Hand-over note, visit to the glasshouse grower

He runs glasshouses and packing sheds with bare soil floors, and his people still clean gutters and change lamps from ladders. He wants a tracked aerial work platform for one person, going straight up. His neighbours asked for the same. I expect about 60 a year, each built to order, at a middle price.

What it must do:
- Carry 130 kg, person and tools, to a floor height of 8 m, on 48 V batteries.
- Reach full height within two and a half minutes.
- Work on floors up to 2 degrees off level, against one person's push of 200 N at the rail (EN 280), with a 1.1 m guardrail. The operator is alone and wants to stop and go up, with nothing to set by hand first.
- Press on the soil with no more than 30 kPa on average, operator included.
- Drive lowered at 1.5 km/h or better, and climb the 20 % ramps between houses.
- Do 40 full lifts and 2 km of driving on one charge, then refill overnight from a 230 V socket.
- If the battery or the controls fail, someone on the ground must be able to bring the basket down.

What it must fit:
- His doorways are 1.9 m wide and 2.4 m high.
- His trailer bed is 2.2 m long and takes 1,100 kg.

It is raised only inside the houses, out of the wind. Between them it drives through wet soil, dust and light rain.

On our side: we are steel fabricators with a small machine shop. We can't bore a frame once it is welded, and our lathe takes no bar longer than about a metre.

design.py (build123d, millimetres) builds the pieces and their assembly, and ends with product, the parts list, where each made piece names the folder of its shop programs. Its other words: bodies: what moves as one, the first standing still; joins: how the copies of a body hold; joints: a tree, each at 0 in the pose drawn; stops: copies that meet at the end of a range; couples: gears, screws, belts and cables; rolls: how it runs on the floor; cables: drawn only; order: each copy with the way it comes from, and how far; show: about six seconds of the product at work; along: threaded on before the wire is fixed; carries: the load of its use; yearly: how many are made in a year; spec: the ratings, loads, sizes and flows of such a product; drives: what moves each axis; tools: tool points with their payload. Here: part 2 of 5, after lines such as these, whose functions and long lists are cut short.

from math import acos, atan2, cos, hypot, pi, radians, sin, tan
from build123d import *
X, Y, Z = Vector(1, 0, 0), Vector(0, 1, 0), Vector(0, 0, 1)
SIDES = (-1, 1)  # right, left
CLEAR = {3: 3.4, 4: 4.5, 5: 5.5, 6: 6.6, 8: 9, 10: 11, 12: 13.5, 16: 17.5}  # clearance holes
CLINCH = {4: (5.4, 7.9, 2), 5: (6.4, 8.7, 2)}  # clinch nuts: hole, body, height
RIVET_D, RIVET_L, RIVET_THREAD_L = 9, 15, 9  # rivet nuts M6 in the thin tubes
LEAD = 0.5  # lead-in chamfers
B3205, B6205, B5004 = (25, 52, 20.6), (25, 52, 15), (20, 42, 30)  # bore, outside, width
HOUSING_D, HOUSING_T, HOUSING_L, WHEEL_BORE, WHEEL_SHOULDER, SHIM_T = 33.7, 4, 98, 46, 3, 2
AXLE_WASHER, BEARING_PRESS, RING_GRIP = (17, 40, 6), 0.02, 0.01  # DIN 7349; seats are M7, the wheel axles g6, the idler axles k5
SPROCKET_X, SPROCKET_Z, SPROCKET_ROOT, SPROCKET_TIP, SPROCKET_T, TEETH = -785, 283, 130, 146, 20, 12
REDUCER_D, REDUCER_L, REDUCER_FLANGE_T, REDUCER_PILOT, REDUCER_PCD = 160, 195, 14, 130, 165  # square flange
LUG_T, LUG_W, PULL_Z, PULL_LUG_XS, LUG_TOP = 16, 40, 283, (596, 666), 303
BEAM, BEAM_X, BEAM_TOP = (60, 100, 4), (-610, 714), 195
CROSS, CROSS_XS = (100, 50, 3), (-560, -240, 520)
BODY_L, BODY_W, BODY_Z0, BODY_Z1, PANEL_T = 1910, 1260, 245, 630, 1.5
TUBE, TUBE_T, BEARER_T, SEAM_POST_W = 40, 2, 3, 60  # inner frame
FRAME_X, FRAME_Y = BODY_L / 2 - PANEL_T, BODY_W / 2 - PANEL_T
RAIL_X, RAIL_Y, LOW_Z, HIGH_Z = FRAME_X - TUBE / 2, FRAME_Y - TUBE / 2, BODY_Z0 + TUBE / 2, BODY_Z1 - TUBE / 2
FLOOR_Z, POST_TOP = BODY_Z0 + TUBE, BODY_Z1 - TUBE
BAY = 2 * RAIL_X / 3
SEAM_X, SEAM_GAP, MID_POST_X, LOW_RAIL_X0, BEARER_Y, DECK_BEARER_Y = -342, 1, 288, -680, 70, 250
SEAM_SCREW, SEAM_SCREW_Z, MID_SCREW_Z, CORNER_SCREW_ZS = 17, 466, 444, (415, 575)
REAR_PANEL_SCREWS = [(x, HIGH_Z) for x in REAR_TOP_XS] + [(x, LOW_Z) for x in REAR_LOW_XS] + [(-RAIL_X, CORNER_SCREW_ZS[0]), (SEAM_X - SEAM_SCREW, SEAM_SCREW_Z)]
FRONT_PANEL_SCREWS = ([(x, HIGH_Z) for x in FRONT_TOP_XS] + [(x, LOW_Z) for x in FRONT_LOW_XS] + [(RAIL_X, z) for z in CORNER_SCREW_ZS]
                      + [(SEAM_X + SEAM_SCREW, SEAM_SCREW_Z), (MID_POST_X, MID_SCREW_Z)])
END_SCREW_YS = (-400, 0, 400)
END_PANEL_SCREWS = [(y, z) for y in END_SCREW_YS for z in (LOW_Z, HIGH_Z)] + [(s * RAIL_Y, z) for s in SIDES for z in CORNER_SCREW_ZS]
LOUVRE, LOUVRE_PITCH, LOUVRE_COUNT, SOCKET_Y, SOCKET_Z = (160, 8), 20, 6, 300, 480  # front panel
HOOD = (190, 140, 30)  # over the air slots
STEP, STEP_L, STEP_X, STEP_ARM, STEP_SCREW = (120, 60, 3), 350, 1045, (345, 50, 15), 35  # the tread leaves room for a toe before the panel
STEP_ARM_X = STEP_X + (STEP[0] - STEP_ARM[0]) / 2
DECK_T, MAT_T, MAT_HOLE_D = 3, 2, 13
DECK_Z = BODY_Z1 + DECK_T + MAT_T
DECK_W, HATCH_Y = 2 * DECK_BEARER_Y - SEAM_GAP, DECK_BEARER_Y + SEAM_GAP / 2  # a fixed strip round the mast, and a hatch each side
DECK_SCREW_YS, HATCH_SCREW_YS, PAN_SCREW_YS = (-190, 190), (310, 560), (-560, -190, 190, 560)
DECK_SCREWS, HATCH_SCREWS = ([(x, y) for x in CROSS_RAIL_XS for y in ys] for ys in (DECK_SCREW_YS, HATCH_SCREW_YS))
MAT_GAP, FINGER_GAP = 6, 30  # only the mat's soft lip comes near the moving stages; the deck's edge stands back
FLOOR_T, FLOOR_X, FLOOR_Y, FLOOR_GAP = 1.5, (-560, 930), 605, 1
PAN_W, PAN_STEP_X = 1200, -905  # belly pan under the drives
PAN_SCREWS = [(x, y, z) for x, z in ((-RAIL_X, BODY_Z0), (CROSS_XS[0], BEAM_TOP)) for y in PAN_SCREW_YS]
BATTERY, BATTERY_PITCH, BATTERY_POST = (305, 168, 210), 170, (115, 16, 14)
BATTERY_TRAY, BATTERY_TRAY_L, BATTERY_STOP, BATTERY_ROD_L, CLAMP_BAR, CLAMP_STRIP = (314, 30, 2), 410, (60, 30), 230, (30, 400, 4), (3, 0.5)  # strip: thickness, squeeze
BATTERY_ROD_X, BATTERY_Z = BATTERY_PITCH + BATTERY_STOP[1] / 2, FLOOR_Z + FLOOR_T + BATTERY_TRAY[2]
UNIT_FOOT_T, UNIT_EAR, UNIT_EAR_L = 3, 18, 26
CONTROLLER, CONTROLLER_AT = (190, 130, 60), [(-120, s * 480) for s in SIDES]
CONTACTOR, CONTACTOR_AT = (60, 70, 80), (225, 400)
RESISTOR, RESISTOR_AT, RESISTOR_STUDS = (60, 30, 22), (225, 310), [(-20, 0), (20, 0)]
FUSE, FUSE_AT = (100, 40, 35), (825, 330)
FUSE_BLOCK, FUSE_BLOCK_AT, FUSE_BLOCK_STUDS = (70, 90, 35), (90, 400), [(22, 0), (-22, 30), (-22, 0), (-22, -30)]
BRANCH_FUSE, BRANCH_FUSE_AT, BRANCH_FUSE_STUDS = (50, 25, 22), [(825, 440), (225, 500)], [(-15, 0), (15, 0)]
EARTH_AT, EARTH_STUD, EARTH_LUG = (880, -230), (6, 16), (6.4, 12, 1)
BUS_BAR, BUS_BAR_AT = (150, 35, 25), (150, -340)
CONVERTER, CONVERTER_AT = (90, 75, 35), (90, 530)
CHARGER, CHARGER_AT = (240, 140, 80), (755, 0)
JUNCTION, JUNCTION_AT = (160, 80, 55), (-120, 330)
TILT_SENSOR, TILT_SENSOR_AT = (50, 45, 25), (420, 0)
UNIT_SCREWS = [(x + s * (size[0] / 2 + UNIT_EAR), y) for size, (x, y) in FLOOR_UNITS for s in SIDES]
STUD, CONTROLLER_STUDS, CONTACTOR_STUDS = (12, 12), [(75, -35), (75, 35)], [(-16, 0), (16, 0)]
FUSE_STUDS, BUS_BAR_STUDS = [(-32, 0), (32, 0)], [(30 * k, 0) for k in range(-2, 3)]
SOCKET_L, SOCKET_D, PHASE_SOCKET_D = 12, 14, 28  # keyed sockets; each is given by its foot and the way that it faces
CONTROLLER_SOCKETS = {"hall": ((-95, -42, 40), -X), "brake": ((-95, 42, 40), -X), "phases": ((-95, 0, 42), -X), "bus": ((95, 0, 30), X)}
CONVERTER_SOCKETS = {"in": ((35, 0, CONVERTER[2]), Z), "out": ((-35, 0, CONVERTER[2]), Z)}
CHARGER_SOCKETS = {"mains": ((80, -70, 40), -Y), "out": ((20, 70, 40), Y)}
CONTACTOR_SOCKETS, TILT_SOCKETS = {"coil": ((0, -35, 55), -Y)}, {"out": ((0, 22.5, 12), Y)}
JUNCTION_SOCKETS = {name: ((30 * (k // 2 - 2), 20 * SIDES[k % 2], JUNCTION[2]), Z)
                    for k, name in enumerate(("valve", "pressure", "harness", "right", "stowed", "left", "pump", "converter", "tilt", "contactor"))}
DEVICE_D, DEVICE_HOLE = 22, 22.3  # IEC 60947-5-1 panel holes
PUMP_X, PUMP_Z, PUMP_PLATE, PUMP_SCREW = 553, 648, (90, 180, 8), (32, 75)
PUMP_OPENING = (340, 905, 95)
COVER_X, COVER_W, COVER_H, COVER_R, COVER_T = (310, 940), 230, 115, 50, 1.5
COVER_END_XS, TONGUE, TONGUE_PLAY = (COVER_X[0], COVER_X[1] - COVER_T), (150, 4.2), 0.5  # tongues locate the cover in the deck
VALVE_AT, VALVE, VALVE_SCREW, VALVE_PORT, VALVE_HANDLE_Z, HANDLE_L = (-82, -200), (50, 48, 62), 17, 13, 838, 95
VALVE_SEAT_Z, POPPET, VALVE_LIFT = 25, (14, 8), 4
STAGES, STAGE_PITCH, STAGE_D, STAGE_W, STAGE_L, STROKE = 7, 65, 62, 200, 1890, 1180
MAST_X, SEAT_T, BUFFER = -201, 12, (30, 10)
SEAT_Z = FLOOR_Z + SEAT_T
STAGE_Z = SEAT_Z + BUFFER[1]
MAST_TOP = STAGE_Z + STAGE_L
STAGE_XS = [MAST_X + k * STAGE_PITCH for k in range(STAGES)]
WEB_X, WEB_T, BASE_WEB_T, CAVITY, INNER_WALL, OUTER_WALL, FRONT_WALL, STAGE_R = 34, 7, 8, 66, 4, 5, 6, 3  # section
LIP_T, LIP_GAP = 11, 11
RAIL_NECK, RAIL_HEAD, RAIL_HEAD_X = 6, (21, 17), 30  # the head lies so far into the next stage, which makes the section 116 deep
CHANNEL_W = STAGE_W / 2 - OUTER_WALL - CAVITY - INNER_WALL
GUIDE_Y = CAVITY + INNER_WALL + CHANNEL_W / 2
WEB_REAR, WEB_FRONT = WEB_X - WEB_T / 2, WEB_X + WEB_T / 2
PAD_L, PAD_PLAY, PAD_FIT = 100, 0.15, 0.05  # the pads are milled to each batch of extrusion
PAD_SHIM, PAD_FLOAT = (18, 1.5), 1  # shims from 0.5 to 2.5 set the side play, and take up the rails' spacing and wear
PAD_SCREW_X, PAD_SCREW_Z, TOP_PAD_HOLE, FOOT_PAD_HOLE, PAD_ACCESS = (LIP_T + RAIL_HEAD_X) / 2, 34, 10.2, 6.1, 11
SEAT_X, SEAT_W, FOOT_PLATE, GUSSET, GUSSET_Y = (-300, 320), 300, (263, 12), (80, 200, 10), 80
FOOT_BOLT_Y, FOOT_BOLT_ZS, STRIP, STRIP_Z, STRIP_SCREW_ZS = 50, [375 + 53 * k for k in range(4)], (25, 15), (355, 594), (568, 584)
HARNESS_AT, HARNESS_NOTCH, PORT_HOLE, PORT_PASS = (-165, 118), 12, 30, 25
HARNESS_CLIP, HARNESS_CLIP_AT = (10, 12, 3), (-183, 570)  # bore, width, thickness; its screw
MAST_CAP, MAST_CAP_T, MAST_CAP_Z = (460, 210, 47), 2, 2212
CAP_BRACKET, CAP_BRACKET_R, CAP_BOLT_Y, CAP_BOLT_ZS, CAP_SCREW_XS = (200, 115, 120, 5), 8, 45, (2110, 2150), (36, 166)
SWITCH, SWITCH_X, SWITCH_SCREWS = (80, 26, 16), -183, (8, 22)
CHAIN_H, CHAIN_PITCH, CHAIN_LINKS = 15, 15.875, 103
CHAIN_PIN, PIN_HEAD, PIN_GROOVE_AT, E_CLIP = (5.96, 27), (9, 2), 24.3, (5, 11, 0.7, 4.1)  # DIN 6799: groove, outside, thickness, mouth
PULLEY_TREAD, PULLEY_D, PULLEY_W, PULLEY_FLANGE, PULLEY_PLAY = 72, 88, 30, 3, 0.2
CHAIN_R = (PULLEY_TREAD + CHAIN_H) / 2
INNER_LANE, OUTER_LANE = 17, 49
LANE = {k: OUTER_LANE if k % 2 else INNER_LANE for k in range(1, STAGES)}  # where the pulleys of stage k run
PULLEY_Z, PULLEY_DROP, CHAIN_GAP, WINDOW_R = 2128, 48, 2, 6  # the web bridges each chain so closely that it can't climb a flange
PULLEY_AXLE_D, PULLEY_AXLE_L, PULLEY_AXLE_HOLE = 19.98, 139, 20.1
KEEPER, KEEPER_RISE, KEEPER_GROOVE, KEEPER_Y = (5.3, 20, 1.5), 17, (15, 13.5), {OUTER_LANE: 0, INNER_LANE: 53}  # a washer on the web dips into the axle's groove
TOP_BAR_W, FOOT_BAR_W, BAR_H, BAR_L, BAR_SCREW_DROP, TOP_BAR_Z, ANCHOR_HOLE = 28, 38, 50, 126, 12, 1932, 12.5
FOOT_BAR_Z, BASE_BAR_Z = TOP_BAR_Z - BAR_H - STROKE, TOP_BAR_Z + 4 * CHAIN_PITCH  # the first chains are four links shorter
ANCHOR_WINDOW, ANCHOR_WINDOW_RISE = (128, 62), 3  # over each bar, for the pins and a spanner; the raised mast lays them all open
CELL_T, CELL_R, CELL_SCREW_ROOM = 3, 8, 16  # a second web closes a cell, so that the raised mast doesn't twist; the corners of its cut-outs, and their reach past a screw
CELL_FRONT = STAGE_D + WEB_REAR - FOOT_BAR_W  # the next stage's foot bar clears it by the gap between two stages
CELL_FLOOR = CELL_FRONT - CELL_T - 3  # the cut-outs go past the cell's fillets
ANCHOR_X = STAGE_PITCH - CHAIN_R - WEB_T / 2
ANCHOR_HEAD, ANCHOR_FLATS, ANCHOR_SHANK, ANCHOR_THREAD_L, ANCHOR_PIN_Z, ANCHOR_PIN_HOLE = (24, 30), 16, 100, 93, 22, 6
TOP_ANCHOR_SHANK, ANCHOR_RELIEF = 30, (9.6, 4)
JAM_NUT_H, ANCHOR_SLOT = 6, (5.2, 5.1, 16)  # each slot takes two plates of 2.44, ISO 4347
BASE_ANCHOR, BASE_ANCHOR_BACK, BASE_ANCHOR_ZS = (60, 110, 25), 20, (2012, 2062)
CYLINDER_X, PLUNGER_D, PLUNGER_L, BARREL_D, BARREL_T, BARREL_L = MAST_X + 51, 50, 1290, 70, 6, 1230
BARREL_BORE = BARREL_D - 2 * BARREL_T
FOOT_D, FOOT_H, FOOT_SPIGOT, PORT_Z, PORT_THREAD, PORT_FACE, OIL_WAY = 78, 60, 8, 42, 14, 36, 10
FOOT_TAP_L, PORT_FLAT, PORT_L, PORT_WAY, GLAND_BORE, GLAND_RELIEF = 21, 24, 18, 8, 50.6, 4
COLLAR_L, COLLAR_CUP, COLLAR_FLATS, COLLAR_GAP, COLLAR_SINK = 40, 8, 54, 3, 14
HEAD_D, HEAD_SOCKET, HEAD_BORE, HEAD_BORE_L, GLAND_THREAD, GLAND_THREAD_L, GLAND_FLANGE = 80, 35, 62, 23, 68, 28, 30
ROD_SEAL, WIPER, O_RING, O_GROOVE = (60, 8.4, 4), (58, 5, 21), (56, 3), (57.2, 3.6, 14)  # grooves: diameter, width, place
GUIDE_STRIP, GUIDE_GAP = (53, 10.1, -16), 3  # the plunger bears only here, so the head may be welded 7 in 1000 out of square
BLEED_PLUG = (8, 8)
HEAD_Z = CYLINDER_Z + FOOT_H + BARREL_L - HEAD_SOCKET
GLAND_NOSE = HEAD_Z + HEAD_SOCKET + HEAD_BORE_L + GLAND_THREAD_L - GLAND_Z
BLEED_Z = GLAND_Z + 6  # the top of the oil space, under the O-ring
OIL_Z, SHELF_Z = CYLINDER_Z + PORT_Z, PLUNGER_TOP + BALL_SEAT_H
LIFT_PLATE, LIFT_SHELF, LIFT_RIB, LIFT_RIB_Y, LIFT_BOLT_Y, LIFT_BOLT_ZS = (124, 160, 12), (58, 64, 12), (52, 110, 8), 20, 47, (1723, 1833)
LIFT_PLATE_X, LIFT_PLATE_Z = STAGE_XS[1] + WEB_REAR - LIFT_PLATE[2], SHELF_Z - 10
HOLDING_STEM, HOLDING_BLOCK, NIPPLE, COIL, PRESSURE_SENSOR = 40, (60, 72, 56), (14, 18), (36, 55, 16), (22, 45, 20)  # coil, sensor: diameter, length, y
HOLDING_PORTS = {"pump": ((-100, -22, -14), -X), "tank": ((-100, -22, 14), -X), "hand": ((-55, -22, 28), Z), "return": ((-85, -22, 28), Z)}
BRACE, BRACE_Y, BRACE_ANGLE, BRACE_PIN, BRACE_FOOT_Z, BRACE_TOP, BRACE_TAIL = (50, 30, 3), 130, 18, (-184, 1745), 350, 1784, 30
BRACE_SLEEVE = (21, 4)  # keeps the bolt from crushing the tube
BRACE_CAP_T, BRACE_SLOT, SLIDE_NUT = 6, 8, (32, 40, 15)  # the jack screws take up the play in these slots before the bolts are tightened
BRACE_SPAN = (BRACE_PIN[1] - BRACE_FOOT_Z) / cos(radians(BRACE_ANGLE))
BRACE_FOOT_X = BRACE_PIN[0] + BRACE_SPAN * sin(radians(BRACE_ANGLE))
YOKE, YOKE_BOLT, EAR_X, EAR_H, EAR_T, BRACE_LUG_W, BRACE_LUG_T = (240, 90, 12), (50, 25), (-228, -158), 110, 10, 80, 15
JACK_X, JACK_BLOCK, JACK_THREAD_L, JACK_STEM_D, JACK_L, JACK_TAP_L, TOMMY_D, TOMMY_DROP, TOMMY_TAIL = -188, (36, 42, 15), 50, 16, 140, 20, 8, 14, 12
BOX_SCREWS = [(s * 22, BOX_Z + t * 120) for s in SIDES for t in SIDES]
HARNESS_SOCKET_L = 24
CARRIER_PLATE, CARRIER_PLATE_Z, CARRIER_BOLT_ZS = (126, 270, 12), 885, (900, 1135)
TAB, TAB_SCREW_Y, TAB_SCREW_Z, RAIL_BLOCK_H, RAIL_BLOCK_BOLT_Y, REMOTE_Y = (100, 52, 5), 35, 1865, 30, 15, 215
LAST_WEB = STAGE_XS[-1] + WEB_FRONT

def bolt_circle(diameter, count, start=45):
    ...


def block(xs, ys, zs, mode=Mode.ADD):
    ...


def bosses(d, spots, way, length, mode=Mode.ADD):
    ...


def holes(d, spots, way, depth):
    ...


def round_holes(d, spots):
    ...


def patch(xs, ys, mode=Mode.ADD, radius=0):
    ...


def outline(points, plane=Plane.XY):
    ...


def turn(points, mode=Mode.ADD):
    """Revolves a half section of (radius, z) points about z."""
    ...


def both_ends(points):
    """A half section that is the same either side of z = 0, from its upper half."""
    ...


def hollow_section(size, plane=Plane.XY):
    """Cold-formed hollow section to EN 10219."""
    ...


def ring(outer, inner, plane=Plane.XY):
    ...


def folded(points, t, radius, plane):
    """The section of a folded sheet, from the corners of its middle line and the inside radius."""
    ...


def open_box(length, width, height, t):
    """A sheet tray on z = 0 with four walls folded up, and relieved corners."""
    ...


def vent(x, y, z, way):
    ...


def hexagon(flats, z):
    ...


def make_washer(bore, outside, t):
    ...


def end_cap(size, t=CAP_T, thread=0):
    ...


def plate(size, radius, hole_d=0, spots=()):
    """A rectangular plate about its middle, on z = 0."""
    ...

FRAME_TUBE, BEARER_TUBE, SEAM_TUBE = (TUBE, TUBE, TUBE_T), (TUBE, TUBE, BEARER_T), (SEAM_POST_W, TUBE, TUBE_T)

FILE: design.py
def make_cross_rail():
    with BuildPart() as p:
        extrude(hollow_section(FRAME_TUBE, Plane.XZ), FRAME_Y - TUBE, both=True)
        holes(RIVET_D, [(TUBE / 2, y, 0) for y in END_SCREW_YS], -X, TUBE_T)
        holes(RIVET_D, [(0, y, TUBE / 2) for y in (*DECK_SCREW_YS, *(s * y for s in SIDES for y in HATCH_SCREW_YS))], -Z, TUBE_T)
        holes(RIVET_D, [(0, y, -TUBE / 2) for y in PAN_SCREW_YS], Z, TUBE_T)
    return p.part


def bearer(section, length):
    with BuildPart() as p:
        extrude(hollow_section(section, Plane.YZ), length / 2, both=True)
        vent(0, 0, -TUBE / 2, Z)
    return p.part


def make_floor_bearer():
    return bearer(BEARER_TUBE, 2 * (FRAME_X - TUBE))


def make_deck_bearer():
    return bearer(FRAME_TUBE, BAY - TUBE)


def make_deck_stub():
    """It reaches from a deck bearer to the line of the mast's opening."""
    with BuildPart() as p:
        extrude(hollow_section(FRAME_TUBE), DECK_BEARER_Y - TUBE / 2 - STAGE_W / 2 - FINGER_GAP)
    return p.part


def make_battery_bearer():
    return bearer(FRAME_TUBE, BATTERY_TRAY_L)


def make_corner_post():
    with BuildPart() as p:
        extrude(hollow_section(FRAME_TUBE), POST_TOP - BODY_Z0)
        for way in (X, Y):
            holes(RIVET_D, [tuple(way * TUBE / 2 + Z * (z - BODY_Z0)) for z in CORNER_SCREW_ZS], -way, TUBE_T)
    return p.part


def make_seam_post():
    with BuildPart() as p:
        extrude(hollow_section(SEAM_TUBE), POST_TOP - FLOOR_Z)
        holes(RIVET_D, [(s * SEAM_SCREW, TUBE / 2, SEAM_SCREW_Z - FLOOR_Z) for s in SIDES], -Y, TUBE_T)
    return p.part


def make_post():
    with BuildPart() as p:
        extrude(hollow_section(FRAME_TUBE), POST_TOP - FLOOR_Z)
        holes(RIVET_D, [(0, TUBE / 2, MID_SCREW_Z - FLOOR_Z)], -Y, TUBE_T)
    return p.part


def make_floor():
    post, edge = TUBE / 2 + FLOOR_GAP, FRAME_Y - TUBE - FLOOR_GAP
    with BuildPart() as p:
        with BuildSketch():
            patch(FLOOR_X, (-FLOOR_Y, FLOOR_Y))
            patch((SEAT_X[0] - FLOOR_GAP, SEAT_X[1] + FLOOR_GAP), (-SEAT_W / 2 - FLOOR_GAP, SEAT_W / 2 + FLOOR_GAP), Mode.SUBTRACT)
            for s in SIDES:
                for xs in ([SEAM_X + t * (SEAM_POST_W / 2 + FLOOR_GAP) for t in SIDES], (MID_POST_X - post, MID_POST_X + post), (RAIL_X - post, FLOOR_X[1])):
                    patch(xs, (s * edge, s * FLOOR_Y), Mode.SUBTRACT)
                patch((PUMP_X - post, PUMP_X + post), (s * BEARER_Y - post, s * BEARER_Y + post), Mode.SUBTRACT)
            round_holes(CLINCH[5][0], UNIT_SCREWS)
            round_holes(EARTH_STUD[0], [EARTH_AT])
        extrude(amount=FLOOR_T)
    return p.part


def make_battery_tray():
    width, height, t = BATTERY_TRAY
    wall = (width - t) / 2
    with BuildPart() as p:
        extrude(folded([(-wall, height), (-wall, t / 2), (wall, t / 2), (wall, height)], t, t, Plane.XZ), BATTERY_TRAY_L / 2, both=True)
    return p.part


def make_battery_stop():
    return plate((*BATTERY_STOP, LUG_T), 3, 8, [(0, 0)])


def make_battery_clamp_bar():
    """An angle with its heel on the y axis."""
    leg, length, t = CLAMP_BAR
    with BuildPart() as p:
        extrude(outline([(0, 0), (leg, 0), (leg, t), (t, t), (t, leg), (0, leg)], Plane.XZ), length / 2, both=True)
        holes(CLEAR[8], [((leg + t) / 2, s * BATTERY_ROD_X, 0) for s in SIDES], Z, t)
    return p.part


def make_clamp_strip():
    half = (BATTERY_PITCH + BATTERY[1]) / 2
    with BuildPart() as p:
        block((0, CLAMP_BAR[0]), (-half, half), (-CLAMP_STRIP[0], 0))
    return p.part


def make_belly_pan():
    high, low = BODY_Z0 - BEAM_TOP - PANEL_T / 2, -PANEL_T / 2
    with BuildPart() as p:
        extrude(folded([(-FRAME_X, high), (PAN_STEP_X, high), (PAN_STEP_X, low), (CROSS_XS[0] + TUBE / 2, low)], PANEL_T, PANEL_T, Plane.XZ), PAN_W / 2, both=True)
        holes(CLEAR[6], [(x, y, z - BEAM_TOP) for x, y, z in PAN_SCREWS], -Z, PANEL_T)
    return p.part


def make_rear_side_panel():
    with BuildPart() as p:
        with BuildSketch():
            patch((-BODY_L / 2, SEAM_X - SEAM_GAP / 2), (BODY_Z0, BODY_Z1))
            with Locations((SPROCKET_X, SPROCKET_Z - REDUCER_D / 2)):
                SlotCenterToCenter(REDUCER_D, REDUCER_D + 6, rotation=90, mode=Mode.SUBTRACT)
            round_holes(CLEAR[6], REAR_PANEL_SCREWS)
        extrude(amount=PANEL_T)
    return p.part


def make_front_side_panel():
    with BuildPart() as p:
        with BuildSketch():
            patch((SEAM_X + SEAM_GAP / 2, BODY_L / 2), (BODY_Z0, BODY_Z1))
            round_holes(CLEAR[6], FRONT_PANEL_SCREWS)
        extrude(amount=PANEL_T)
    return p.part


def end_panel(front):
    with BuildPart() as p:
        with BuildSketch():
            patch((-FRAME_Y + SEAM_GAP / 2, FRAME_Y - SEAM_GAP / 2), (BODY_Z0, BODY_Z1))
            round_holes(CLEAR[6], END_PANEL_SCREWS)
            if front:
                round_holes(DEVICE_HOLE, [(s * SOCKET_Y, SOCKET_Z) for s in SIDES])
            with Locations((0, SOCKET_Z)):
                with GridLocations(0, LOUVRE_PITCH, 1, LOUVRE_COUNT):
                    SlotOverall(*LOUVRE, mode=Mode.SUBTRACT)  # air for the batteries and the controllers
        extrude(amount=PANEL_T)
    return p.part


def make_rear_panel():
    return end_panel(False)


def make_front_panel():
    return end_panel(True)


def make_air_hood():
    """Its front lies on z = 0, its walls reach to the panel, and its side toward -y is open."""
    length, width, height = HOOD
    with BuildPart() as p:
        open_box(*HOOD, PANEL_T)  # its corner slits are filled with seam sealer before coating
        block((-length / 2, length / 2), (-width / 2, 2 * PANEL_T - width / 2), (0, height), Mode.SUBTRACT)
    return p.part


def make_step_arm():
    return plate(STEP_ARM, 3, CLEAR[6], [(STEP_X + t * STEP_SCREW - STEP_ARM_X, 0) for t in SIDES])


def make_step():  # its ends stay open, so that it drains
    with BuildPart() as p:
        extrude(hollow_section(STEP, Plane.XZ), STEP_L / 2, both=True)
        holes(RIVET_D, [(t * STEP_SCREW, s * BEARER_Y, -STEP[1] / 2) for s in SIDES for t in SIDES], Z, STEP[2])
    return p.part


def make_step_mat():
    return plate((STEP[0] - 20, STEP_L - 10, MAT_T), 2)


def deck_outline(hole_d, gap):
    """The fixed strip; it stays so far from the mast's sides and front."""
    brace_x = BRACE_FOOT_X - (DECK_Z - MAT_T - BRACE_FOOT_Z) * tan(radians(BRACE_ANGLE))
    with BuildSketch() as sketch:
        RectangleRounded(BODY_L, DECK_W, 2)
        patch((MAST_X - MAT_GAP, STAGE_XS[-1] + STAGE_D + gap), (-STAGE_W / 2 - gap, STAGE_W / 2 + gap), Mode.SUBTRACT, 4)
        patch(PUMP_OPENING[:2], (-PUMP_OPENING[2], PUMP_OPENING[2]), Mode.SUBTRACT, 10)
        for s in SIDES:
            patch((brace_x - 32, brace_x + 32), (s * (BRACE_Y - 6), s * (BRACE_Y + BRACE[1] + 3)), Mode.SUBTRACT, 4)
        for x in COVER_END_XS:
            patch((x - TONGUE_PLAY, x + COVER_T + TONGUE_PLAY), (-TONGUE[0] / 2 - TONGUE_PLAY, TONGUE[0] / 2 + TONGUE_PLAY), Mode.SUBTRACT)
        round_holes(hole_d, DECK_SCREWS)
    return sketch.sketch


def make_deck():
    x, y = VALVE_AT
    with BuildPart() as p:
        extrude(deck_outline(CLEAR[6], FINGER_GAP), DECK_T)
        holes(CLEAR[6], [(x + s * VALVE_SCREW, y, 0) for s in SIDES], Z, DECK_T)
        holes(18, [(x, y + s * VALVE_PORT, 0) for s in SIDES], Z, DECK_T)
    return p.part


def make_deck_mat():
    with BuildPart() as p:
        with BuildSketch():
            add(deck_outline(MAT_HOLE_D, MAT_GAP))
            with Locations(VALVE_AT):
                Rectangle(VALVE[0] + 2, VALVE[1] + 2, mode=Mode.SUBTRACT)
            with Locations((HARNESS_AT[0], STAGE_W / 2)):
                SlotCenterToCenter(2 * HARNESS_AT[1] - STAGE_W, HARNESS_NOTCH, rotation=90, mode=Mode.SUBTRACT)  # the harness is laid in from the side
        extrude(amount=MAT_T)
    return p.part


def hatch_sheet(hole_d, t):
    with BuildPart() as p:
        with BuildSketch():
            patch((-BODY_L / 2, BODY_L / 2), (HATCH_Y, BODY_W / 2), radius=2)
            round_holes(hole_d, HATCH_SCREWS)
        extrude(amount=t)
    return p.part


def make_hatch():
    return hatch_sheet(CLEAR[6], DECK_T)


def make_hatch_mat():
    return hatch_sheet(MAT_HOLE_D, MAT_T)


def make_pump_cover():
    wall, top = (COVER_W - COVER_T) / 2, COVER_H - COVER_T / 2
    with BuildPart() as p:
        extrude(folded([(-wall, 0), (-wall, top), (wall, top), (wall, 0)], COVER_T, COVER_R, Plane.YZ), COVER_X[1] - COVER_X[0], dir=X)
        holes(CLEAR[8], [(PUMP_X - COVER_X[0], 0, COVER_H)], -Z, COVER_T)
    return p.part


def make_cover_end():
    with BuildPart() as p:
        with BuildSketch() as sketch:
            patch((COVER_T - COVER_W / 2, COVER_W / 2 - COVER_T), (0, COVER_H - COVER_T))
            fillet(sketch.vertices().group_by(Axis.Y)[-1], COVER_R)
            patch((-TONGUE[0] / 2, TONGUE[0] / 2), (-TONGUE[1], 0))
        extrude(amount=COVER_T)
    return p.part


PUMP_SCREWS = [(s * PUMP_SCREW[0], t * PUMP_SCREW[1]) for s in SIDES for t in SIDES]
PUMP_FOOT_Z = POST_TOP + PUMP_PLATE[2]


def make_pump_plate():
    return plate(PUMP_PLATE, 5, 8, PUMP_SCREWS)


# ---------------------------------------------------------------- bought units in the body

def make_power_unit():
    axis, top = PUMP_Z - PUMP_FOOT_Z, DECK_Z + COVER_H - COVER_T - PUMP_FOOT_Z
    with BuildPart() as p:
        add(plate((88, 176, 10), 5, CLEAR[8], PUMP_SCREWS))
        block((-45, 45), (-60, 60), (10, axis + 60))  # valve block
        bosses(96, [(-45, 0, axis)], -X, 10)
        bosses(114, [(-55, 0, axis)], -X, 150)  # motor
        block((-170, -110), (-25, 25), (axis + 50, axis + 88))  # its contactor
        bosses(96, [(45, 0, axis)], X, 15)
        bosses(160, [(60, 0, axis)], X, 285)  # tank
        bosses(40, [(280, 0, axis + 70)], Z, 24)  # filler and breather
        bosses(22, [(0, -60, axis + 20)], -Y, 28)  # relief valve
        bosses(20, [(0, 0, axis + 60)], Z, top - axis - 60)
        holes(8, [(0, 0, top)], -Z, 24)
    return p.part


def make_cover_knob():
    with BuildPart() as p:
        turn([(0, -16), (4, -16), (4, 0), (9, 0), (9, 10), (22, 16), (22, 23), (19, 26), (0, 26)])
        holes(14, [(x, y, 0) for x, y in bolt_circle(52, 7)], Z, 26)
    return p.part


def make_valve_body():
    with BuildPart() as p:
        add(plate(VALVE, 3))
        extrude(hexagon(22, VALVE[2]), 12)
        bosses(16, [(0, 0, VALVE[2])], Z, 50)
        extrude(hexagon(22, VALVE[2] + 50), 22)  # packing nut
        holes(8.1, [(0, 0, VALVE_SEAT_Z)], Z, 200)
        holes(POPPET[0] + 0.2, [(0, 0, VALVE_SEAT_Z)], Z, POPPET[1] + VALVE_LIFT)  # its spring and oil ways are not drawn
        holes(6, [(s * VALVE_SCREW, 0, 0) for s in SIDES], Z, 14)
        bosses(14, [(0, s * VALVE_PORT, 0) for s in SIDES], -Z, 20)  # nipples, G1/4
    return p.part


def make_valve_spindle():
    top = VALVE_HANDLE_Z - BODY_Z1 - DECK_T
    with BuildPart() as p:
        bosses(POPPET[0], [(0, 0, VALVE_SEAT_Z)], Z, POPPET[1])
        bosses(8, [(0, 0, VALVE_SEAT_Z)], Z, top - VALVE_SEAT_Z)
        bosses(10, [(-HANDLE_L / 2, 0, top)], X, HANDLE_L)
    return p.part


def make_battery():
    x, d, h = BATTERY_POST
    with BuildPart() as p:
        add(plate(BATTERY, 8))
        bosses(d, [(s * x, 0, BATTERY[2]) for s in SIDES], Z, h)
    return p.part


def floor_unit(size, fins=0, studs=(), sockets={}):
    """A case on a foot with two screw ears; studs are its power terminals."""
    length, width, height = size
    with BuildPart() as p:
        add(plate(size, 4))
        add(plate((length + 2 * UNIT_EAR_L, min(width, 40), UNIT_FOOT_T), 4, CLEAR[5], [(s * (length / 2 + UNIT_EAR), 0) for s in SIDES]))
        if fins:
            with Locations((0, 0, height)):
                with GridLocations(0, width / (fins + 1), 1, fins):
                    Box(length / 2, width / (fins + 1) / 2, 16, mode=Mode.SUBTRACT)
        if studs:
            bosses(STUD[0], [(x, y, height) for x, y in studs], Z, STUD[1])
        for name, (foot, way) in sockets.items():
            bosses(PHASE_SOCKET_D if name == "phases" else SOCKET_D, [foot], way, SOCKET_L)
    return p.part


def make_motor_controller():
    return floor_unit(CONTROLLER, 8, CONTROLLER_STUDS, CONTROLLER_SOCKETS)


def make_contactor():
    return floor_unit(CONTACTOR, studs=CONTACTOR_STUDS, sockets=CONTACTOR_SOCKETS)


def make_precharge_resistor():
    return floor_unit(RESISTOR, studs=RESISTOR_STUDS)


def make_fuse():
    return floor_unit(FUSE, studs=FUSE_STUDS)


def make_fuse_block():
    return floor_unit(FUSE_BLOCK, studs=FUSE_BLOCK_STUDS)


def make_branch_fuse():
    return floor_unit(BRANCH_FUSE, studs=BRANCH_FUSE_STUDS)


def make_bus_bar():
    return floor_unit(BUS_BAR, studs=BUS_BAR_STUDS)


def make_converter():
    return floor_unit(CONVERTER, 5, sockets=CONVERTER_SOCKETS)


def make_charger():
    return floor_unit(CHARGER, 9, sockets=CHARGER_SOCKETS)


def make_junction_box():
    return floor_unit(JUNCTION, sockets=JUNCTION_SOCKETS)


def make_tilt_sensor():
    return floor_unit(TILT_SENSOR, sockets=TILT_SOCKETS)


def panel_device(bezel, height, depth):
    """A 22 mm device: its bezel stands on z = 0, its thread and contacts lie below."""
    with BuildPart() as p:
        turn([(0, -depth), (10, -depth), (10, -14), (DEVICE_D / 2, -14), (DEVICE_D / 2, 0), (bezel / 2, 0), (bezel / 2, height - 1.5), (bezel / 2 - 1.5, height), (0, height)])
    return p.part


def make_ring_nut():
    with BuildPart() as p:
        extrude(hexagon(27, 0), 6)
        Hole(DEVICE_D / 2)
    return p.part


def make_push_button():
    with BuildPart() as p:
        add(panel_device(29, 9, 42))
        bosses(21, [(0, 0, 9)], Z, 3)
    return p.part


def make_key_switch():
    with BuildPart() as p:
        add(panel_device(29, 16, 42))
        block((-1.2, 1.2), (-4, 4), (16, 28))
        bosses(24, [(-1.2, 0, 38)], X, 2.4)
    return p.part


def make_stop_button():
    with BuildPart() as p:
        add(panel_device(29, 12, 42))
        turn([(0, 12), (10, 12), (10, 20), (20, 22), (20, 28), (14, 34), (0, 35)])
    return p.part


def make_radio_receiver():
    with BuildPart() as p:
        add(panel_device(44, 22, 42))
    return p.part


def make_sounder():
    return panel_device(29, 16, 42)


def make_harness_socket():
    return panel_device(28, HARNESS_SOCKET_L, 20)


def make_cable_gland():
    with BuildPart() as p:
        add(panel_device(28, 18, 15))
        Hole(2.6)
    return p.part


def make_isolator():
    with BuildPart() as p:
        add(panel_device(56, 14, 55))
        block((-26, 26), (-6, 6), (14, 34))
    return p.part


def make_charge_inlet():
    return panel_device(40, 20, 35)


def make_harness_clip():
    """Its foot lies on z = 0, with the screw at the origin."""
    bore, width, t = HARNESS_CLIP
    x, z = HARNESS_AT[0] - HARNESS_CLIP_AT[0], HARNESS_AT[1] - STAGE_W / 2
    with BuildPart() as p:
        with BuildSketch(Plane.XZ):
            patch((-width / 2, x), (0, t))
            patch((x - t, x + t), (0, z))
            with Locations((x, z)):
                Circle(bore / 2 + t)
                Circle(bore / 2, mode=Mode.SUBTRACT)
        extrude(amount=width / 2, both=True)
        holes(CLEAR[4], [(0, 0, 0)], Z, t)
    return p.part


def make_limit_sensor():
    length, width, height = SWITCH
    with BuildPart() as p:
        block((0, length), (-width / 2, width / 2), (0, height))
        block((length - 37, length), (-width / 2, width / 2), (0, 5), Mode.SUBTRACT)  # it reads the head of a pad screw that passes here
        holes(CLEAR[4], [(x, 0, 0) for x in SWITCH_SCREWS], Z, height)
    return p.part


# ---------------------------------------------------------------- mast

def mast_section(base=False, rails=True):
    """As extruded: two boxes and a web, which is double between the fixed stage and the last, and T rails in front that reach deep into the boxes of the next stage."""
    half, inner, outer = STAGE_W / 2, CAVITY + INNER_WALL, STAGE_W / 2 - OUTER_WALL
    web = (0, BASE_WEB_T) if base else (WEB_REAR, WEB_FRONT)
    head, cell = STAGE_PITCH + RAIL_HEAD_X, rails and not base
    with BuildSketch() as sketch:
        patch((0, STAGE_D), (-half, half), radius=STAGE_R)
        patch((CELL_FRONT if cell else web[1], STAGE_PITCH + 5), (-CAVITY, CAVITY), Mode.SUBTRACT, 2)
        if cell:
            patch((WEB_FRONT, CELL_FRONT - CELL_T), (-CAVITY, CAVITY), Mode.SUBTRACT, 2)
        if not base:
            patch((-5, web[0]), (-CAVITY, CAVITY), Mode.SUBTRACT, 2)
        for s in SIDES:
            patch((BASE_WEB_T if base else LIP_T, STAGE_D - FRONT_WALL), (s * inner, s * outer), Mode.SUBTRACT, 0.5)
            if rails:
                patch((STAGE_D, head), (s * GUIDE_Y - RAIL_NECK / 2, s * GUIDE_Y + RAIL_NECK / 2))
                patch((head, head + RAIL_HEAD[0]), (s * GUIDE_Y - RAIL_HEAD[1] / 2, s * GUIDE_Y + RAIL_HEAD[1] / 2))
    return sketch.sketch


def top_pad_holes(length):
    for s in SIDES:
        holes(6, [(STAGE_PITCH + PAD_SCREW_X, s * (GUIDE_Y + RAIL_NECK / 2), length - PAD_L / 2 + PAD_SCREW_Z)], -Y * s, RAIL_NECK)


def channels():
    """Slots that open the two boxes to the rails, the foot pads' threads, and a way to the screw of each top pad."""
    for s in SIDES:
        block((0, LIP_T), (s * GUIDE_Y - LIP_GAP / 2, s * GUIDE_Y + LIP_GAP / 2), (0, STAGE_L), Mode.SUBTRACT)
        holes(6, [(PAD_SCREW_X, s * STAGE_W / 2, PAD_L / 2 + t * PAD_SCREW_Z) for t in SIDES], -Y * s, OUTER_WALL)
        holes(PAD_ACCESS, [(PAD_SCREW_X, s * STAGE_W / 2, STAGE_L - PAD_L / 2 + PAD_SCREW_Z)], -Y * s, OUTER_WALL)


def web_holes(d, y, zs):
    holes(d, [(WEB_REAR, s * y, z - STAGE_Z) for s in SIDES for z in zs], X, WEB_T)


SWITCH_ZS = [STAGE_Z + PAD_L / 2 - PAD_SCREW_Z, STAGE_Z + PAD_L / 2 + PAD_SCREW_Z + STROKE - 5]
YOKE_BOLTS = [(s * YOKE_BOLT[0], BRACE_PIN[1] + t * YOKE_BOLT[1]) for s in SIDES for t in SIDES]
FOOT_BOLTS = [(s * FOOT_BOLT_Y, z) for s in SIDES for z in FOOT_BOLT_ZS]
STRIP_SCREWS = [(s * FOOT_BOLT_Y, z) for s in SIDES for z in STRIP_SCREW_ZS]
TOP_SCREW_Z, FOOT_SCREW_Z = TOP_BAR_Z - BAR_SCREW_DROP, FOOT_BAR_Z - BAR_SCREW_DROP
BASE_ANCHOR_SCREWS = [(s * OUTER_LANE, z) for s in SIDES for z in BASE_ANCHOR_ZS]


def make_base_stage():
    with BuildPart() as p:
        extrude(mast_section(base=True), MAST_TOP - SEAT_Z)
        for d, spots in ((CLEAR[12], FOOT_BOLTS + [(0, BLEED_Z)]), (CLEAR[6], STRIP_SCREWS), (CLEAR[10], YOKE_BOLTS + BASE_ANCHOR_SCREWS), (6, BOX_SCREWS), (PORT_PASS, [(0, OIL_Z)])):
            holes(d, [(0, y, z - SEAT_Z) for y, z in spots], X, BASE_WEB_T)
        holes(4, [(SWITCH_X + x - MAST_X, STAGE_W / 2, z - SEAT_Z) for x in SWITCH_SCREWS for z in SWITCH_ZS], -Y, OUTER_WALL)
        holes(4, [(HARNESS_CLIP_AT[0] - MAST_X, STAGE_W / 2, HARNESS_CLIP_AT[1] - SEAT_Z)], -Y, OUTER_WALL)
        top_pad_holes(MAST_TOP - SEAT_Z)
    return p.part


def web_windows(k):
    """The windows in the web of stage k, from y to y and from z to z: one over each anchor bar, and those of the pulleys."""
    bars = [FOOT_BAR_Z] * (k > 1) + [TOP_BAR_Z] * (k < STAGES - 1)
    lows = [z + BAR_H / 2 + ANCHOR_WINDOW_RISE - STAGE_Z for z in bars]
    windows = [((-ANCHOR_WINDOW[0] / 2, ANCHOR_WINDOW[0] / 2), (low, low + ANCHOR_WINDOW[1])) for low in lows]
    if k < STAGES - 1:
        room, axle_z = PULLEY_W / 2 + SHIM_T + PULLEY_PLAY, PULLEY_Z - STAGE_Z
        spans = [(-INNER_LANE - room, INNER_LANE + room)] if LANE[k] == INNER_LANE else [(-CAVITY, room - OUTER_LANE), (OUTER_LANE - room, CAVITY)]
        windows += [(ys, (axle_z - PULLEY_DROP, axle_z + CHAIN_R + CHAIN_H / 2 + CHAIN_GAP)) for ys in spans]
    return windows


def cut_windows(k):
    with BuildSketch(Plane.YZ) as windows:
        for ys, zs in web_windows(k):
            patch(ys, zs, radius=WINDOW_R)
    extrude(windows.sketch, STAGE_D, dir=X, mode=Mode.SUBTRACT)


def cell_cutouts(k):
    """Where the second web of stage k is cut away, from z to z: before the foot bar's screws and window, and from under the lift screws or the top bar out through the top."""
    foot = (FOOT_SCREW_Z - CELL_SCREW_ROOM, FOOT_BAR_Z + BAR_H / 2 + ANCHOR_WINDOW[1] + 2 * ANCHOR_WINDOW_RISE)
    top = (LIFT_BOLT_ZS[0] - CELL_SCREW_ROOM if k == 1 else TOP_BAR_Z - BAR_H / 2 - CELL_R, MAST_TOP + 2 * CELL_R)
    return [(low - STAGE_Z, high - STAGE_Z) for low, high in [foot] * (k > 1) + [top]]


def moving_stage(k):
    axle_z = PULLEY_Z - STAGE_Z
    with BuildPart() as p:
        extrude(mast_section(), STAGE_L)
        with BuildSketch(Plane.YZ.offset(STAGE_D)):
            for zs in cell_cutouts(k):
                patch((-CAVITY, CAVITY), zs, radius=CELL_R)
        extrude(amount=CELL_FLOOR - STAGE_D, mode=Mode.SUBTRACT)
        channels()
        cut_windows(k)
        holes(PULLEY_AXLE_HOLE, [(WEB_X, STAGE_W / 2, axle_z)], -Y, STAGE_W / 2 + GUIDE_Y)
        holes(5, [(WEB_REAR, KEEPER_Y[LANE[k]], axle_z + KEEPER_RISE)], X, WEB_T)
        web_holes(CLEAR[12], LANE[k], [TOP_SCREW_Z] + [FOOT_SCREW_Z] * (k > 1))
        if k == 1:
            web_holes(CLEAR[12], LIFT_BOLT_Y, LIFT_BOLT_ZS)
        top_pad_holes(STAGE_L)
    return p.part


def make_first_stage():
    return moving_stage(1)


def make_even_stage():
    return moving_stage(2)


def make_odd_stage():
    return moving_stage(3)

def make_last_stage():
    with BuildPart() as p:
        extrude(mast_section(rails=False), STAGE_L)
        channels()
        cut_windows(STAGES - 1)
        web_holes(CLEAR[12], INNER_LANE, [FOOT_SCREW_Z, *CARRIER_BOLT_ZS])
        web_holes(CLEAR[8], RAIL_BLOCK_BOLT_Y, [TAB_SCREW_Z])
        web_holes(6, CAP_BOLT_Y, CAP_BOLT_ZS)
    return p.part


def pad_slot(fixed_on_rail):
    """The T slot of a pad: its lip and floor along x, and the half widths of its head and neck."""
    play, head, neck = (PAD_FIT, PAD_FLOAT, PAD_SHIM[1]) if fixed_on_rail else (PAD_PLAY, PAD_FLOAT / 2, PAD_PLAY)
    return RAIL_HEAD_X - play, RAIL_HEAD_X + RAIL_HEAD[0] + play, RAIL_HEAD[1] / 2 + head, RAIL_NECK / 2 + neck


def pad(fixed_on_rail, hole_d):
    """A C that fills the channel round the rail's head: shimmed and pegged to the one, and sliding on the other. It goes in from the stage's open end."""
    side = PAD_PLAY if fixed_on_rail else PAD_SHIM[1]
    lip, floor, head, neck = pad_slot(fixed_on_rail)
    with BuildPart() as p:
        with BuildSketch():
            patch((LIP_T + PAD_PLAY, STAGE_D - FRONT_WALL - PAD_PLAY), (side - CHANNEL_W / 2, CHANNEL_W / 2 - side))
            patch((lip, floor), (-head, head), Mode.SUBTRACT)
            patch((0, lip), (-neck, neck), Mode.SUBTRACT)
        extrude(amount=PAD_L / 2, both=True)
        holes(hole_d, [(PAD_SCREW_X, -CHANNEL_W, t * PAD_SCREW_Z) for t in ((1,) if fixed_on_rail else SIDES)], Y, 2 * CHANNEL_W)
    return p.part


def make_top_pad():
    """The head of its screw is its peg."""
    return pad(True, TOP_PAD_HOLE)


def make_foot_pad():
    return pad(False, FOOT_PAD_HOLE)


def make_pad_shim():
    return plate((PAD_SHIM[0], PAD_L, PAD_SHIM[1]), 1, CLEAR[6], [(0, t * PAD_SCREW_Z) for t in SIDES])


def make_chain_pulley():
    seat, end, rim, tread = (B5004[1] - BEARING_PRESS) / 2, PULLEY_W / 2, PULLEY_D / 2, PULLEY_TREAD / 2
    with BuildPart() as p:
        turn(both_ends([(seat, end - LEAD), (seat + LEAD, end), (rim - LEAD, end), (rim, end - LEAD), (rim, end - PULLEY_FLANGE), (tread, end - PULLEY_FLANGE)]))
    return p.part


def pulley_axle(lane):
    """It lies in the web and the two inner walls; its groove is where it isn't bent."""
    r, end = PULLEY_AXLE_D / 2, PULLEY_AXLE_L / 2
    with BuildPart() as p:
        turn(both_ends([(0, end), (r - LEAD, end), (r, end - LEAD)]))
        extrude(ring(2 * PULLEY_AXLE_D, KEEPER_GROOVE[0], Plane.XY.offset(KEEPER_Y[lane])), KEEPER_GROOVE[1] / 2, both=True, mode=Mode.SUBTRACT)
    return p.part


def make_odd_pulley_axle():
    return pulley_axle(OUTER_LANE)


def make_even_pulley_axle():
    return pulley_axle(INNER_LANE)


def anchor_bar(width, hole_d, chain_y, screw_y):
    """It seats on x = 0, with its screws low against the chains' pull. A foot bar is wide enough to meet the top bar of the stage before, which keeps its stage from leaving."""
    with BuildPart() as p:
        block((0, width), (-BAR_L / 2, BAR_L / 2), (-BAR_H / 2, BAR_H / 2))
        holes(hole_d, [(ANCHOR_X, s * chain_y, BAR_H / 2) for s in SIDES], -Z, BAR_H)
        holes(12, [(0, s * screw_y, -BAR_SCREW_DROP) for s in SIDES], X, width)
    return p.part


def make_inner_anchor_bar():
    return anchor_bar(FOOT_BAR_W, ANCHOR_HOLE, INNER_LANE, OUTER_LANE)


def make_outer_anchor_bar():
    return anchor_bar(FOOT_BAR_W, ANCHOR_HOLE, OUTER_LANE, INNER_LANE)


def make_inner_top_bar():
    return anchor_bar(TOP_BAR_W, 12, INNER_LANE, OUTER_LANE)


def make_outer_top_bar():
    return anchor_bar(TOP_BAR_W, 12, OUTER_LANE, INNER_LANE)


BASE_ANCHOR_X = STAGE_PITCH + WEB_X - CHAIN_R - BASE_WEB_T


def make_base_anchor_block():
    reach, height, t = BASE_ANCHOR
    with BuildPart() as p:
        with BuildSketch(Plane.XZ) as sketch:
            patch((0, reach), (-BAR_H / 2, BAR_H / 2))
            patch((0, BASE_ANCHOR_BACK), (0, height - BAR_H / 2))
            fillet([v for v in sketch.vertices() if v.X == BASE_ANCHOR_BACK and v.Y == BAR_H / 2], 10)
        extrude(amount=t / 2, both=True)
        holes(12, [(BASE_ANCHOR_X, 0, BAR_H / 2)], -Z, BAR_H)
        holes(10, [(0, 0, z - BASE_BAR_Z) for z in BASE_ANCHOR_ZS], X, BASE_ANCHOR_BACK + 4)
    return p.part


def anchor(shank):
    """A clevis on an M12 shank."""
    r, top = ANCHOR_HEAD[0] / 2, ANCHOR_HEAD[1]
    slot, offset, depth = ANCHOR_SLOT
    with BuildPart() as p:
        turn([(0, -shank), (4.8, -shank), (6, 1.2 - shank), (6, 0), (r, 0), (r, top - 1), (r - 1, top), (0, top)])
        for s in SIDES:
            block((s * ANCHOR_FLATS / 2, s * r), (-r, r), (0, top), Mode.SUBTRACT)
            block((-r, r), (s * offset - slot / 2, s * offset + slot / 2), (top - depth, top), Mode.SUBTRACT)
        holes(ANCHOR_PIN_HOLE, [(0, -r, ANCHOR_PIN_Z)], Y, 2 * r)
    return p.part


def make_chain_anchor():
    return anchor(ANCHOR_SHANK)


def make_top_anchor():
    """It is screwed home in its bar, and turned back until its slots lie in line with the chain."""
    with BuildPart() as p:
        add(anchor(TOP_ANCHOR_SHANK))
        extrude(ring(ANCHOR_HEAD[0], ANCHOR_RELIEF[0]), -ANCHOR_RELIEF[1], mode=Mode.SUBTRACT)
    return p.part


def make_anchor_pin():
    d, length = CHAIN_PIN
    with BuildPart() as p:
        turn([(0, -length), (d / 2, -length), (d / 2, 0), (PIN_HEAD[0] / 2, 0), (PIN_HEAD[0] / 2, PIN_HEAD[1]), (0, PIN_HEAD[1])])
        extrude(ring(2 * d, E_CLIP[0], Plane.XY.offset(-PIN_GROOVE_AT)), -E_CLIP[2] - 0.05, mode=Mode.SUBTRACT)
    return p.part


def make_anchor_clip():
    groove, outside, t, mouth = E_CLIP
    with BuildPart() as p:
        extrude(ring(outside, groove), t)
        block((0, outside), (-mouth / 2, mouth / 2), (0, t), Mode.SUBTRACT)
    return p.part


def make_mast_seat():
    with BuildPart() as p:
        with BuildSketch():
            patch(SEAT_X, (-SEAT_W / 2, SEAT_W / 2), radius=6)
            round_holes(CLEAR[16], [(CYLINDER_X, 0)])
        extrude(amount=SEAT_T)
    return p.part


def make_foot_plate():
    with BuildPart() as p:
        with BuildSketch() as sketch:
            patch((-STAGE_W / 2, STAGE_W / 2), (0, FOOT_PLATE[0]))
            fillet(sketch.vertices().group_by(Axis.Y)[-1], 10)
            round_holes(CLEAR[12], [(y, z - SEAT_Z) for y, z in FOOT_BOLTS])
            round_holes(PORT_HOLE, [(0, OIL_Z - SEAT_Z)])
        extrude(amount=FOOT_PLATE[1])
    return p.part


def gusset(size):
    run, rise, t = size
    with BuildPart() as p:
        extrude(outline([(0, 8), (8, 0), (run, 0), (run, 10), (10, rise), (0, rise)]), t / 2, both=True)
    return p.part


def make_foot_gusset():
    return gusset(GUSSET)


def make_lift_rib():
    return gusset(LIFT_RIB)


def make_foot_strip():
    with BuildPart() as p:
        block((0, STRIP[1]), (-STRIP[0] / 2, STRIP[0] / 2), (0, STRIP_Z[1] - STRIP_Z[0]))
        holes(12, [(0, 0, z - STRIP_Z[0]) for z in FOOT_BOLT_ZS], X, STRIP[1])
        holes(6, [(0, 0, z - STRIP_Z[0]) for z in STRIP_SCREW_ZS], X, STRIP[1])
    return p.part


BUFFER_X = (STAGE_XS[1] + RAIL_HEAD_X + RAIL_HEAD[0] + 3, STAGE_XS[-1] + STAGE_D)


def make_buffer():
    return plate((BUFFER_X[1] - BUFFER_X[0], *BUFFER), 2)


def make_lift_plate():
    middle = LIFT_PLATE_Z + LIFT_PLATE[1] / 2
    return plate(LIFT_PLATE, 5, 12, [(s * LIFT_BOLT_Y, z - middle) for s in SIDES for z in LIFT_BOLT_ZS])


def make_lift_shelf():
    return plate(LIFT_SHELF, 1, CLEAR[16], [(CYLINDER_X - LIFT_PLATE_X + LIFT_SHELF[0] / 2, 0)])


MAST_CAP_X = (MAST_X + BUFFER_X[1]) / 2
CAP_SCREWS = [(LAST_WEB - x, s * CAP_BOLT_Y) for x in CAP_SCREW_XS for s in SIDES]


def make_mast_cap():
    with BuildPart() as p:
        open_box(*MAST_CAP, MAST_CAP_T)
        holes(CLEAR[5], [(x - MAST_CAP_X, y, 0) for x, y in CAP_SCREWS], Z, MAST_CAP_T)
    return p.part


def make_cap_bracket():
    reach, drop, width, t = CAP_BRACKET
    with BuildPart() as p:
        extrude(folded([(-reach, -t / 2), (t / 2, -t / 2), (t / 2, -drop)], t, CAP_BRACKET_R, Plane.XZ), width / 2, both=True)
        holes(5, [(x - LAST_WEB, y, 0) for x, y in CAP_SCREWS], -Z, t)
        holes(CLEAR[6], [(0, s * CAP_BOLT_Y, z - MAST_CAP_Z + MAST_CAP_T) for z in CAP_BOLT_ZS for s in SIDES], X, t)
    return p.part


# ---------------------------------------------------------------- cylinder

def make_cylinder_foot():
    r, spigot, top = FOOT_D / 2, BARREL_BORE / 2 - 0.1, FOOT_H + FOOT_SPIGOT
    with BuildPart() as p:
        turn([(6, 0), (r - 1, 0), (r, 1), (r, FOOT_H), (spigot, FOOT_H), (spigot, top - 1), (spigot - 1, top), (OIL_WAY / 2, top), (OIL_WAY / 2, PORT_Z - 4),
              (0, PORT_Z - 7), (0, FOOT_TAP_L + 6), (5.1, FOOT_TAP_L + 3), (5.1, FOOT_TAP_L), (6, FOOT_TAP_L)])
        block((-r, -PORT_FACE), (-r, r), (PORT_Z - PORT_FLAT / 2, PORT_Z + PORT_FLAT / 2), Mode.SUBTRACT)
        holes(PORT_THREAD, [(-PORT_FACE, 0, PORT_Z)], X, PORT_L)  # port M14 x 1.5, ISO 9974
        holes(PORT_WAY, [(-PORT_FACE, 0, PORT_Z)], X, PORT_FACE)
    return p.part


def make_holding_valve():
    """Its stem points along +x into the cylinder's port, and swivels in the block."""
    length, width, height = HOLDING_BLOCK
    with BuildPart() as p:
        bosses(PORT_THREAD, [(0, 0, 0)], X, 11)
        with BuildSketch(Plane.YZ):
            RegularPolygon(19 / 2, 6, major_radius=False)
        extrude(amount=-HOLDING_STEM)
        block((-HOLDING_STEM, -HOLDING_STEM - length), (-width / 2, width / 2), (-height / 2, height / 2))
        bosses(COIL[0], [(-HOLDING_STEM - length / 2, COIL[2], height / 2)], Z, COIL[1])
        bosses(PRESSURE_SENSOR[0], [(-HOLDING_STEM - length, PRESSURE_SENSOR[2], 0)], -X, PRESSURE_SENSOR[1])
        for foot, way in HOLDING_PORTS.values():
            bosses(NIPPLE[0], [foot], way, NIPPLE[1])
    return p.part


def make_cylinder_barrel():
    with BuildPart() as p:
        extrude(ring(BARREL_D, BARREL_BORE), BARREL_L)
    return p.part


def make_barrel_head():
    r, socket, bore, thread = HEAD_D / 2, BARREL_D / 2 + 0.1, HEAD_BORE / 2, GLAND_THREAD / 2
    step = HEAD_SOCKET + HEAD_BORE_L
    top = step + GLAND_THREAD_L
    with BuildPart() as p:
        turn([(socket, 0), (r, 0), (r, top), (thread, top), (thread, step), (bore + 0.7, step), (bore, step - 2), (bore, HEAD_SOCKET), (socket, HEAD_SOCKET)])
        holes(BLEED_PLUG[0], [(-r, 0, BLEED_Z - HEAD_Z)], X, r)
    return p.part


def make_bleed_plug():  # its taper thread is drawn parallel
    with BuildPart() as p:
        bosses(BLEED_PLUG[0], [(0, 0, 0)], -Z, BLEED_PLUG[1])
        extrude(hexagon(4, 0), -4, mode=Mode.SUBTRACT)
    return p.part


def make_cylinder_gland():
    bore, nose, thread, r = GLAND_BORE / 2, HEAD_BORE / 2 - 0.05, GLAND_THREAD / 2, HEAD_D / 2
    start, top = GLAND_NOSE - GLAND_THREAD_L + 8, GLAND_NOSE + GLAND_FLANGE
    with BuildPart() as p:
        turn([(bore + LEAD, 0), (nose - 1, 0), (nose, 1), (nose, start), (thread - 1.5, start), (thread, start + 1.5), (thread, GLAND_NOSE - GLAND_RELIEF), (thread - 1.5, GLAND_NOSE - GLAND_RELIEF),
              (thread - 1.5, GLAND_NOSE), (r, GLAND_NOSE), (r, top - 1), (r - 1, top), (bore, top), (bore, LEAD)])
        extrude(ring(HEAD_D, O_GROOVE[0], Plane.XY.offset(O_GROOVE[2])), O_GROOVE[1], mode=Mode.SUBTRACT)
        for d, width, place in (GUIDE_STRIP, ROD_SEAL, WIPER):
            holes(d, [(0, 0, GLAND_NOSE + place)], Z, width)
        holes(6, [(0, s * 34.5, top) for s in SIDES], -Z, 8)  # for a pin spanner
    return p.part


def make_rod_seal():
    """Its lips are drawn as they spring, a little into the plunger and the groove."""
    bore, r = PLUNGER_D / 2, ROD_SEAL[0] / 2
    with BuildPart() as p:
        turn([(bore - 0.5, 0), (bore + 1.5, 0), (bore + 2.5, 3), (r - 1.5, 0), (r + 0.5, 0), (r, 8), (bore, 8)])
    return p.part


def make_wiper():
    return make_washer(PLUNGER_D - 0.6, WIPER[0], WIPER[1] - 0.3)


def make_guide_strip():
    d, width, _ = GUIDE_STRIP
    with BuildPart() as p:
        extrude(ring(d, PLUNGER_D + 0.08), width - 0.1)
        block((0, d), (-GUIDE_GAP / 2, GUIDE_GAP / 2), (0, width), Mode.SUBTRACT)
    return p.part


def make_o_ring():
    with BuildPart() as p:
        Torus((O_RING[0] + O_RING[1]) / 2, O_RING[1] / 2)
    return p.part


def make_plunger():  # too long for the lathe, so it has no lead-in: the seals go on over a fitting cone
    with BuildPart() as p:
        Cylinder(PLUNGER_D / 2, PLUNGER_L, align=(Align.CENTER, Align.CENTER, Align.MIN))
        holes(12, [(0, 0, 0)], Z, 28)
        holes(12, [(0, 0, PLUNGER_L)], -Z, 28)
    return p.part


def make_plunger_collar():
    r, cup, floor = BARREL_BORE / 2 - 0.25, PLUNGER_D / 2 + 0.05, COLLAR_L - COLLAR_CUP
    with BuildPart() as p:
        turn([(10, 0), (r - 1, 0), (r, 1), (r, COLLAR_L), (cup + LEAD, COLLAR_L), (cup, COLLAR_L - LEAD), (cup, floor), (CLEAR[12] / 2, floor), (CLEAR[12] / 2, COLLAR_SINK), (10, COLLAR_SINK)])
        for s in SIDES:
            block((-r, r), (s * COLLAR_FLATS / 2, s * (r + 1)), (0, COLLAR_L), Mode.SUBTRACT)  # the oil passes these flats
    return p.part


# ---------------------------------------------------------------- braces

BRACE_RISE = (BRACE_TOP - BRACE_PIN[1]) / cos(radians(BRACE_ANGLE))


def make_brace():
    with BuildPart() as p:
        extrude(hollow_section(BRACE, Plane.XY.offset(-BRACE_SPAN - BRACE_TAIL)), BRACE_SPAN + BRACE_TAIL + 2 * BRACE_RISE)
        split(bisect_by=Plane((0, 0, BRACE_RISE), z_dir=(sin(radians(BRACE_ANGLE)), 0, cos(radians(BRACE_ANGLE)))), keep=Keep.BOTTOM)
        holes(BRACE_SLEEVE[0] + 0.2, [(0, -BRACE[1], z) for z in (0, -BRACE_SPAN)], Y, 2 * BRACE[1])
    return p.part


def make_brace_sleeve():
    return make_washer(BRACE_SLEEVE[0] - 2 * BRACE_SLEEVE[1], BRACE_SLEEVE[0], BRACE[1])


def make_brace_cap():
    return end_cap((BRACE[0] + 4, BRACE[1] + 2, BRACE[2]), BRACE_CAP_T)


def make_brace_lug():
    with BuildPart() as p:
        with BuildSketch() as sketch:
            patch((-BRACE_LUG_W / 2, BRACE_LUG_W / 2), (SEAT_Z - BRACE_FOOT_Z, 25))
            fillet(sketch.vertices().group_by(Axis.Y)[-1], 24)
            round_holes(12, [(0, 0)])
        extrude(amount=BRACE_LUG_T / 2, both=True)
    return p.part


def make_yoke():
    return plate(YOKE, 1, CLEAR[10], [(y, z - BRACE_PIN[1]) for y, z in YOKE_BOLTS])


def make_yoke_ear():
    with BuildPart() as p:
        with BuildSketch():
            patch([x - BRACE_PIN[0] for x in EAR_X], (-EAR_H / 2, EAR_H / 2), radius=6)
            SlotCenterToCenter(BRACE_SLOT, CLEAR[12], rotation=90, mode=Mode.SUBTRACT)
        extrude(amount=EAR_T / 2, both=True)
    return p.part


def make_slide_nut():
    """The yoke keeps it from turning."""
    return plate(SLIDE_NUT, 4, 12, [(0, 0)])


def make_jack_block():
    return plate(JACK_BLOCK, 3, 12, [(0, EAR_T + BRACE[1] / 2 - JACK_BLOCK[1] / 2)])


def make_jack_screw():
    r = JACK_STEM_D / 2
    with BuildPart() as p:
        turn([(0, 0), (4.8, 0), (6, 1.2), (6, JACK_THREAD_L + 8), (r, JACK_THREAD_L + 10), (r, JACK_L - 1), (r - 1, JACK_L), (0, JACK_L)])
        holes(TOMMY_D + 0.1, [(-r, 0, JACK_L - TOMMY_DROP)], X, 2 * r)
        holes(6, [(0, 0, JACK_L)], -Z, JACK_TAP_L)
    return p.part
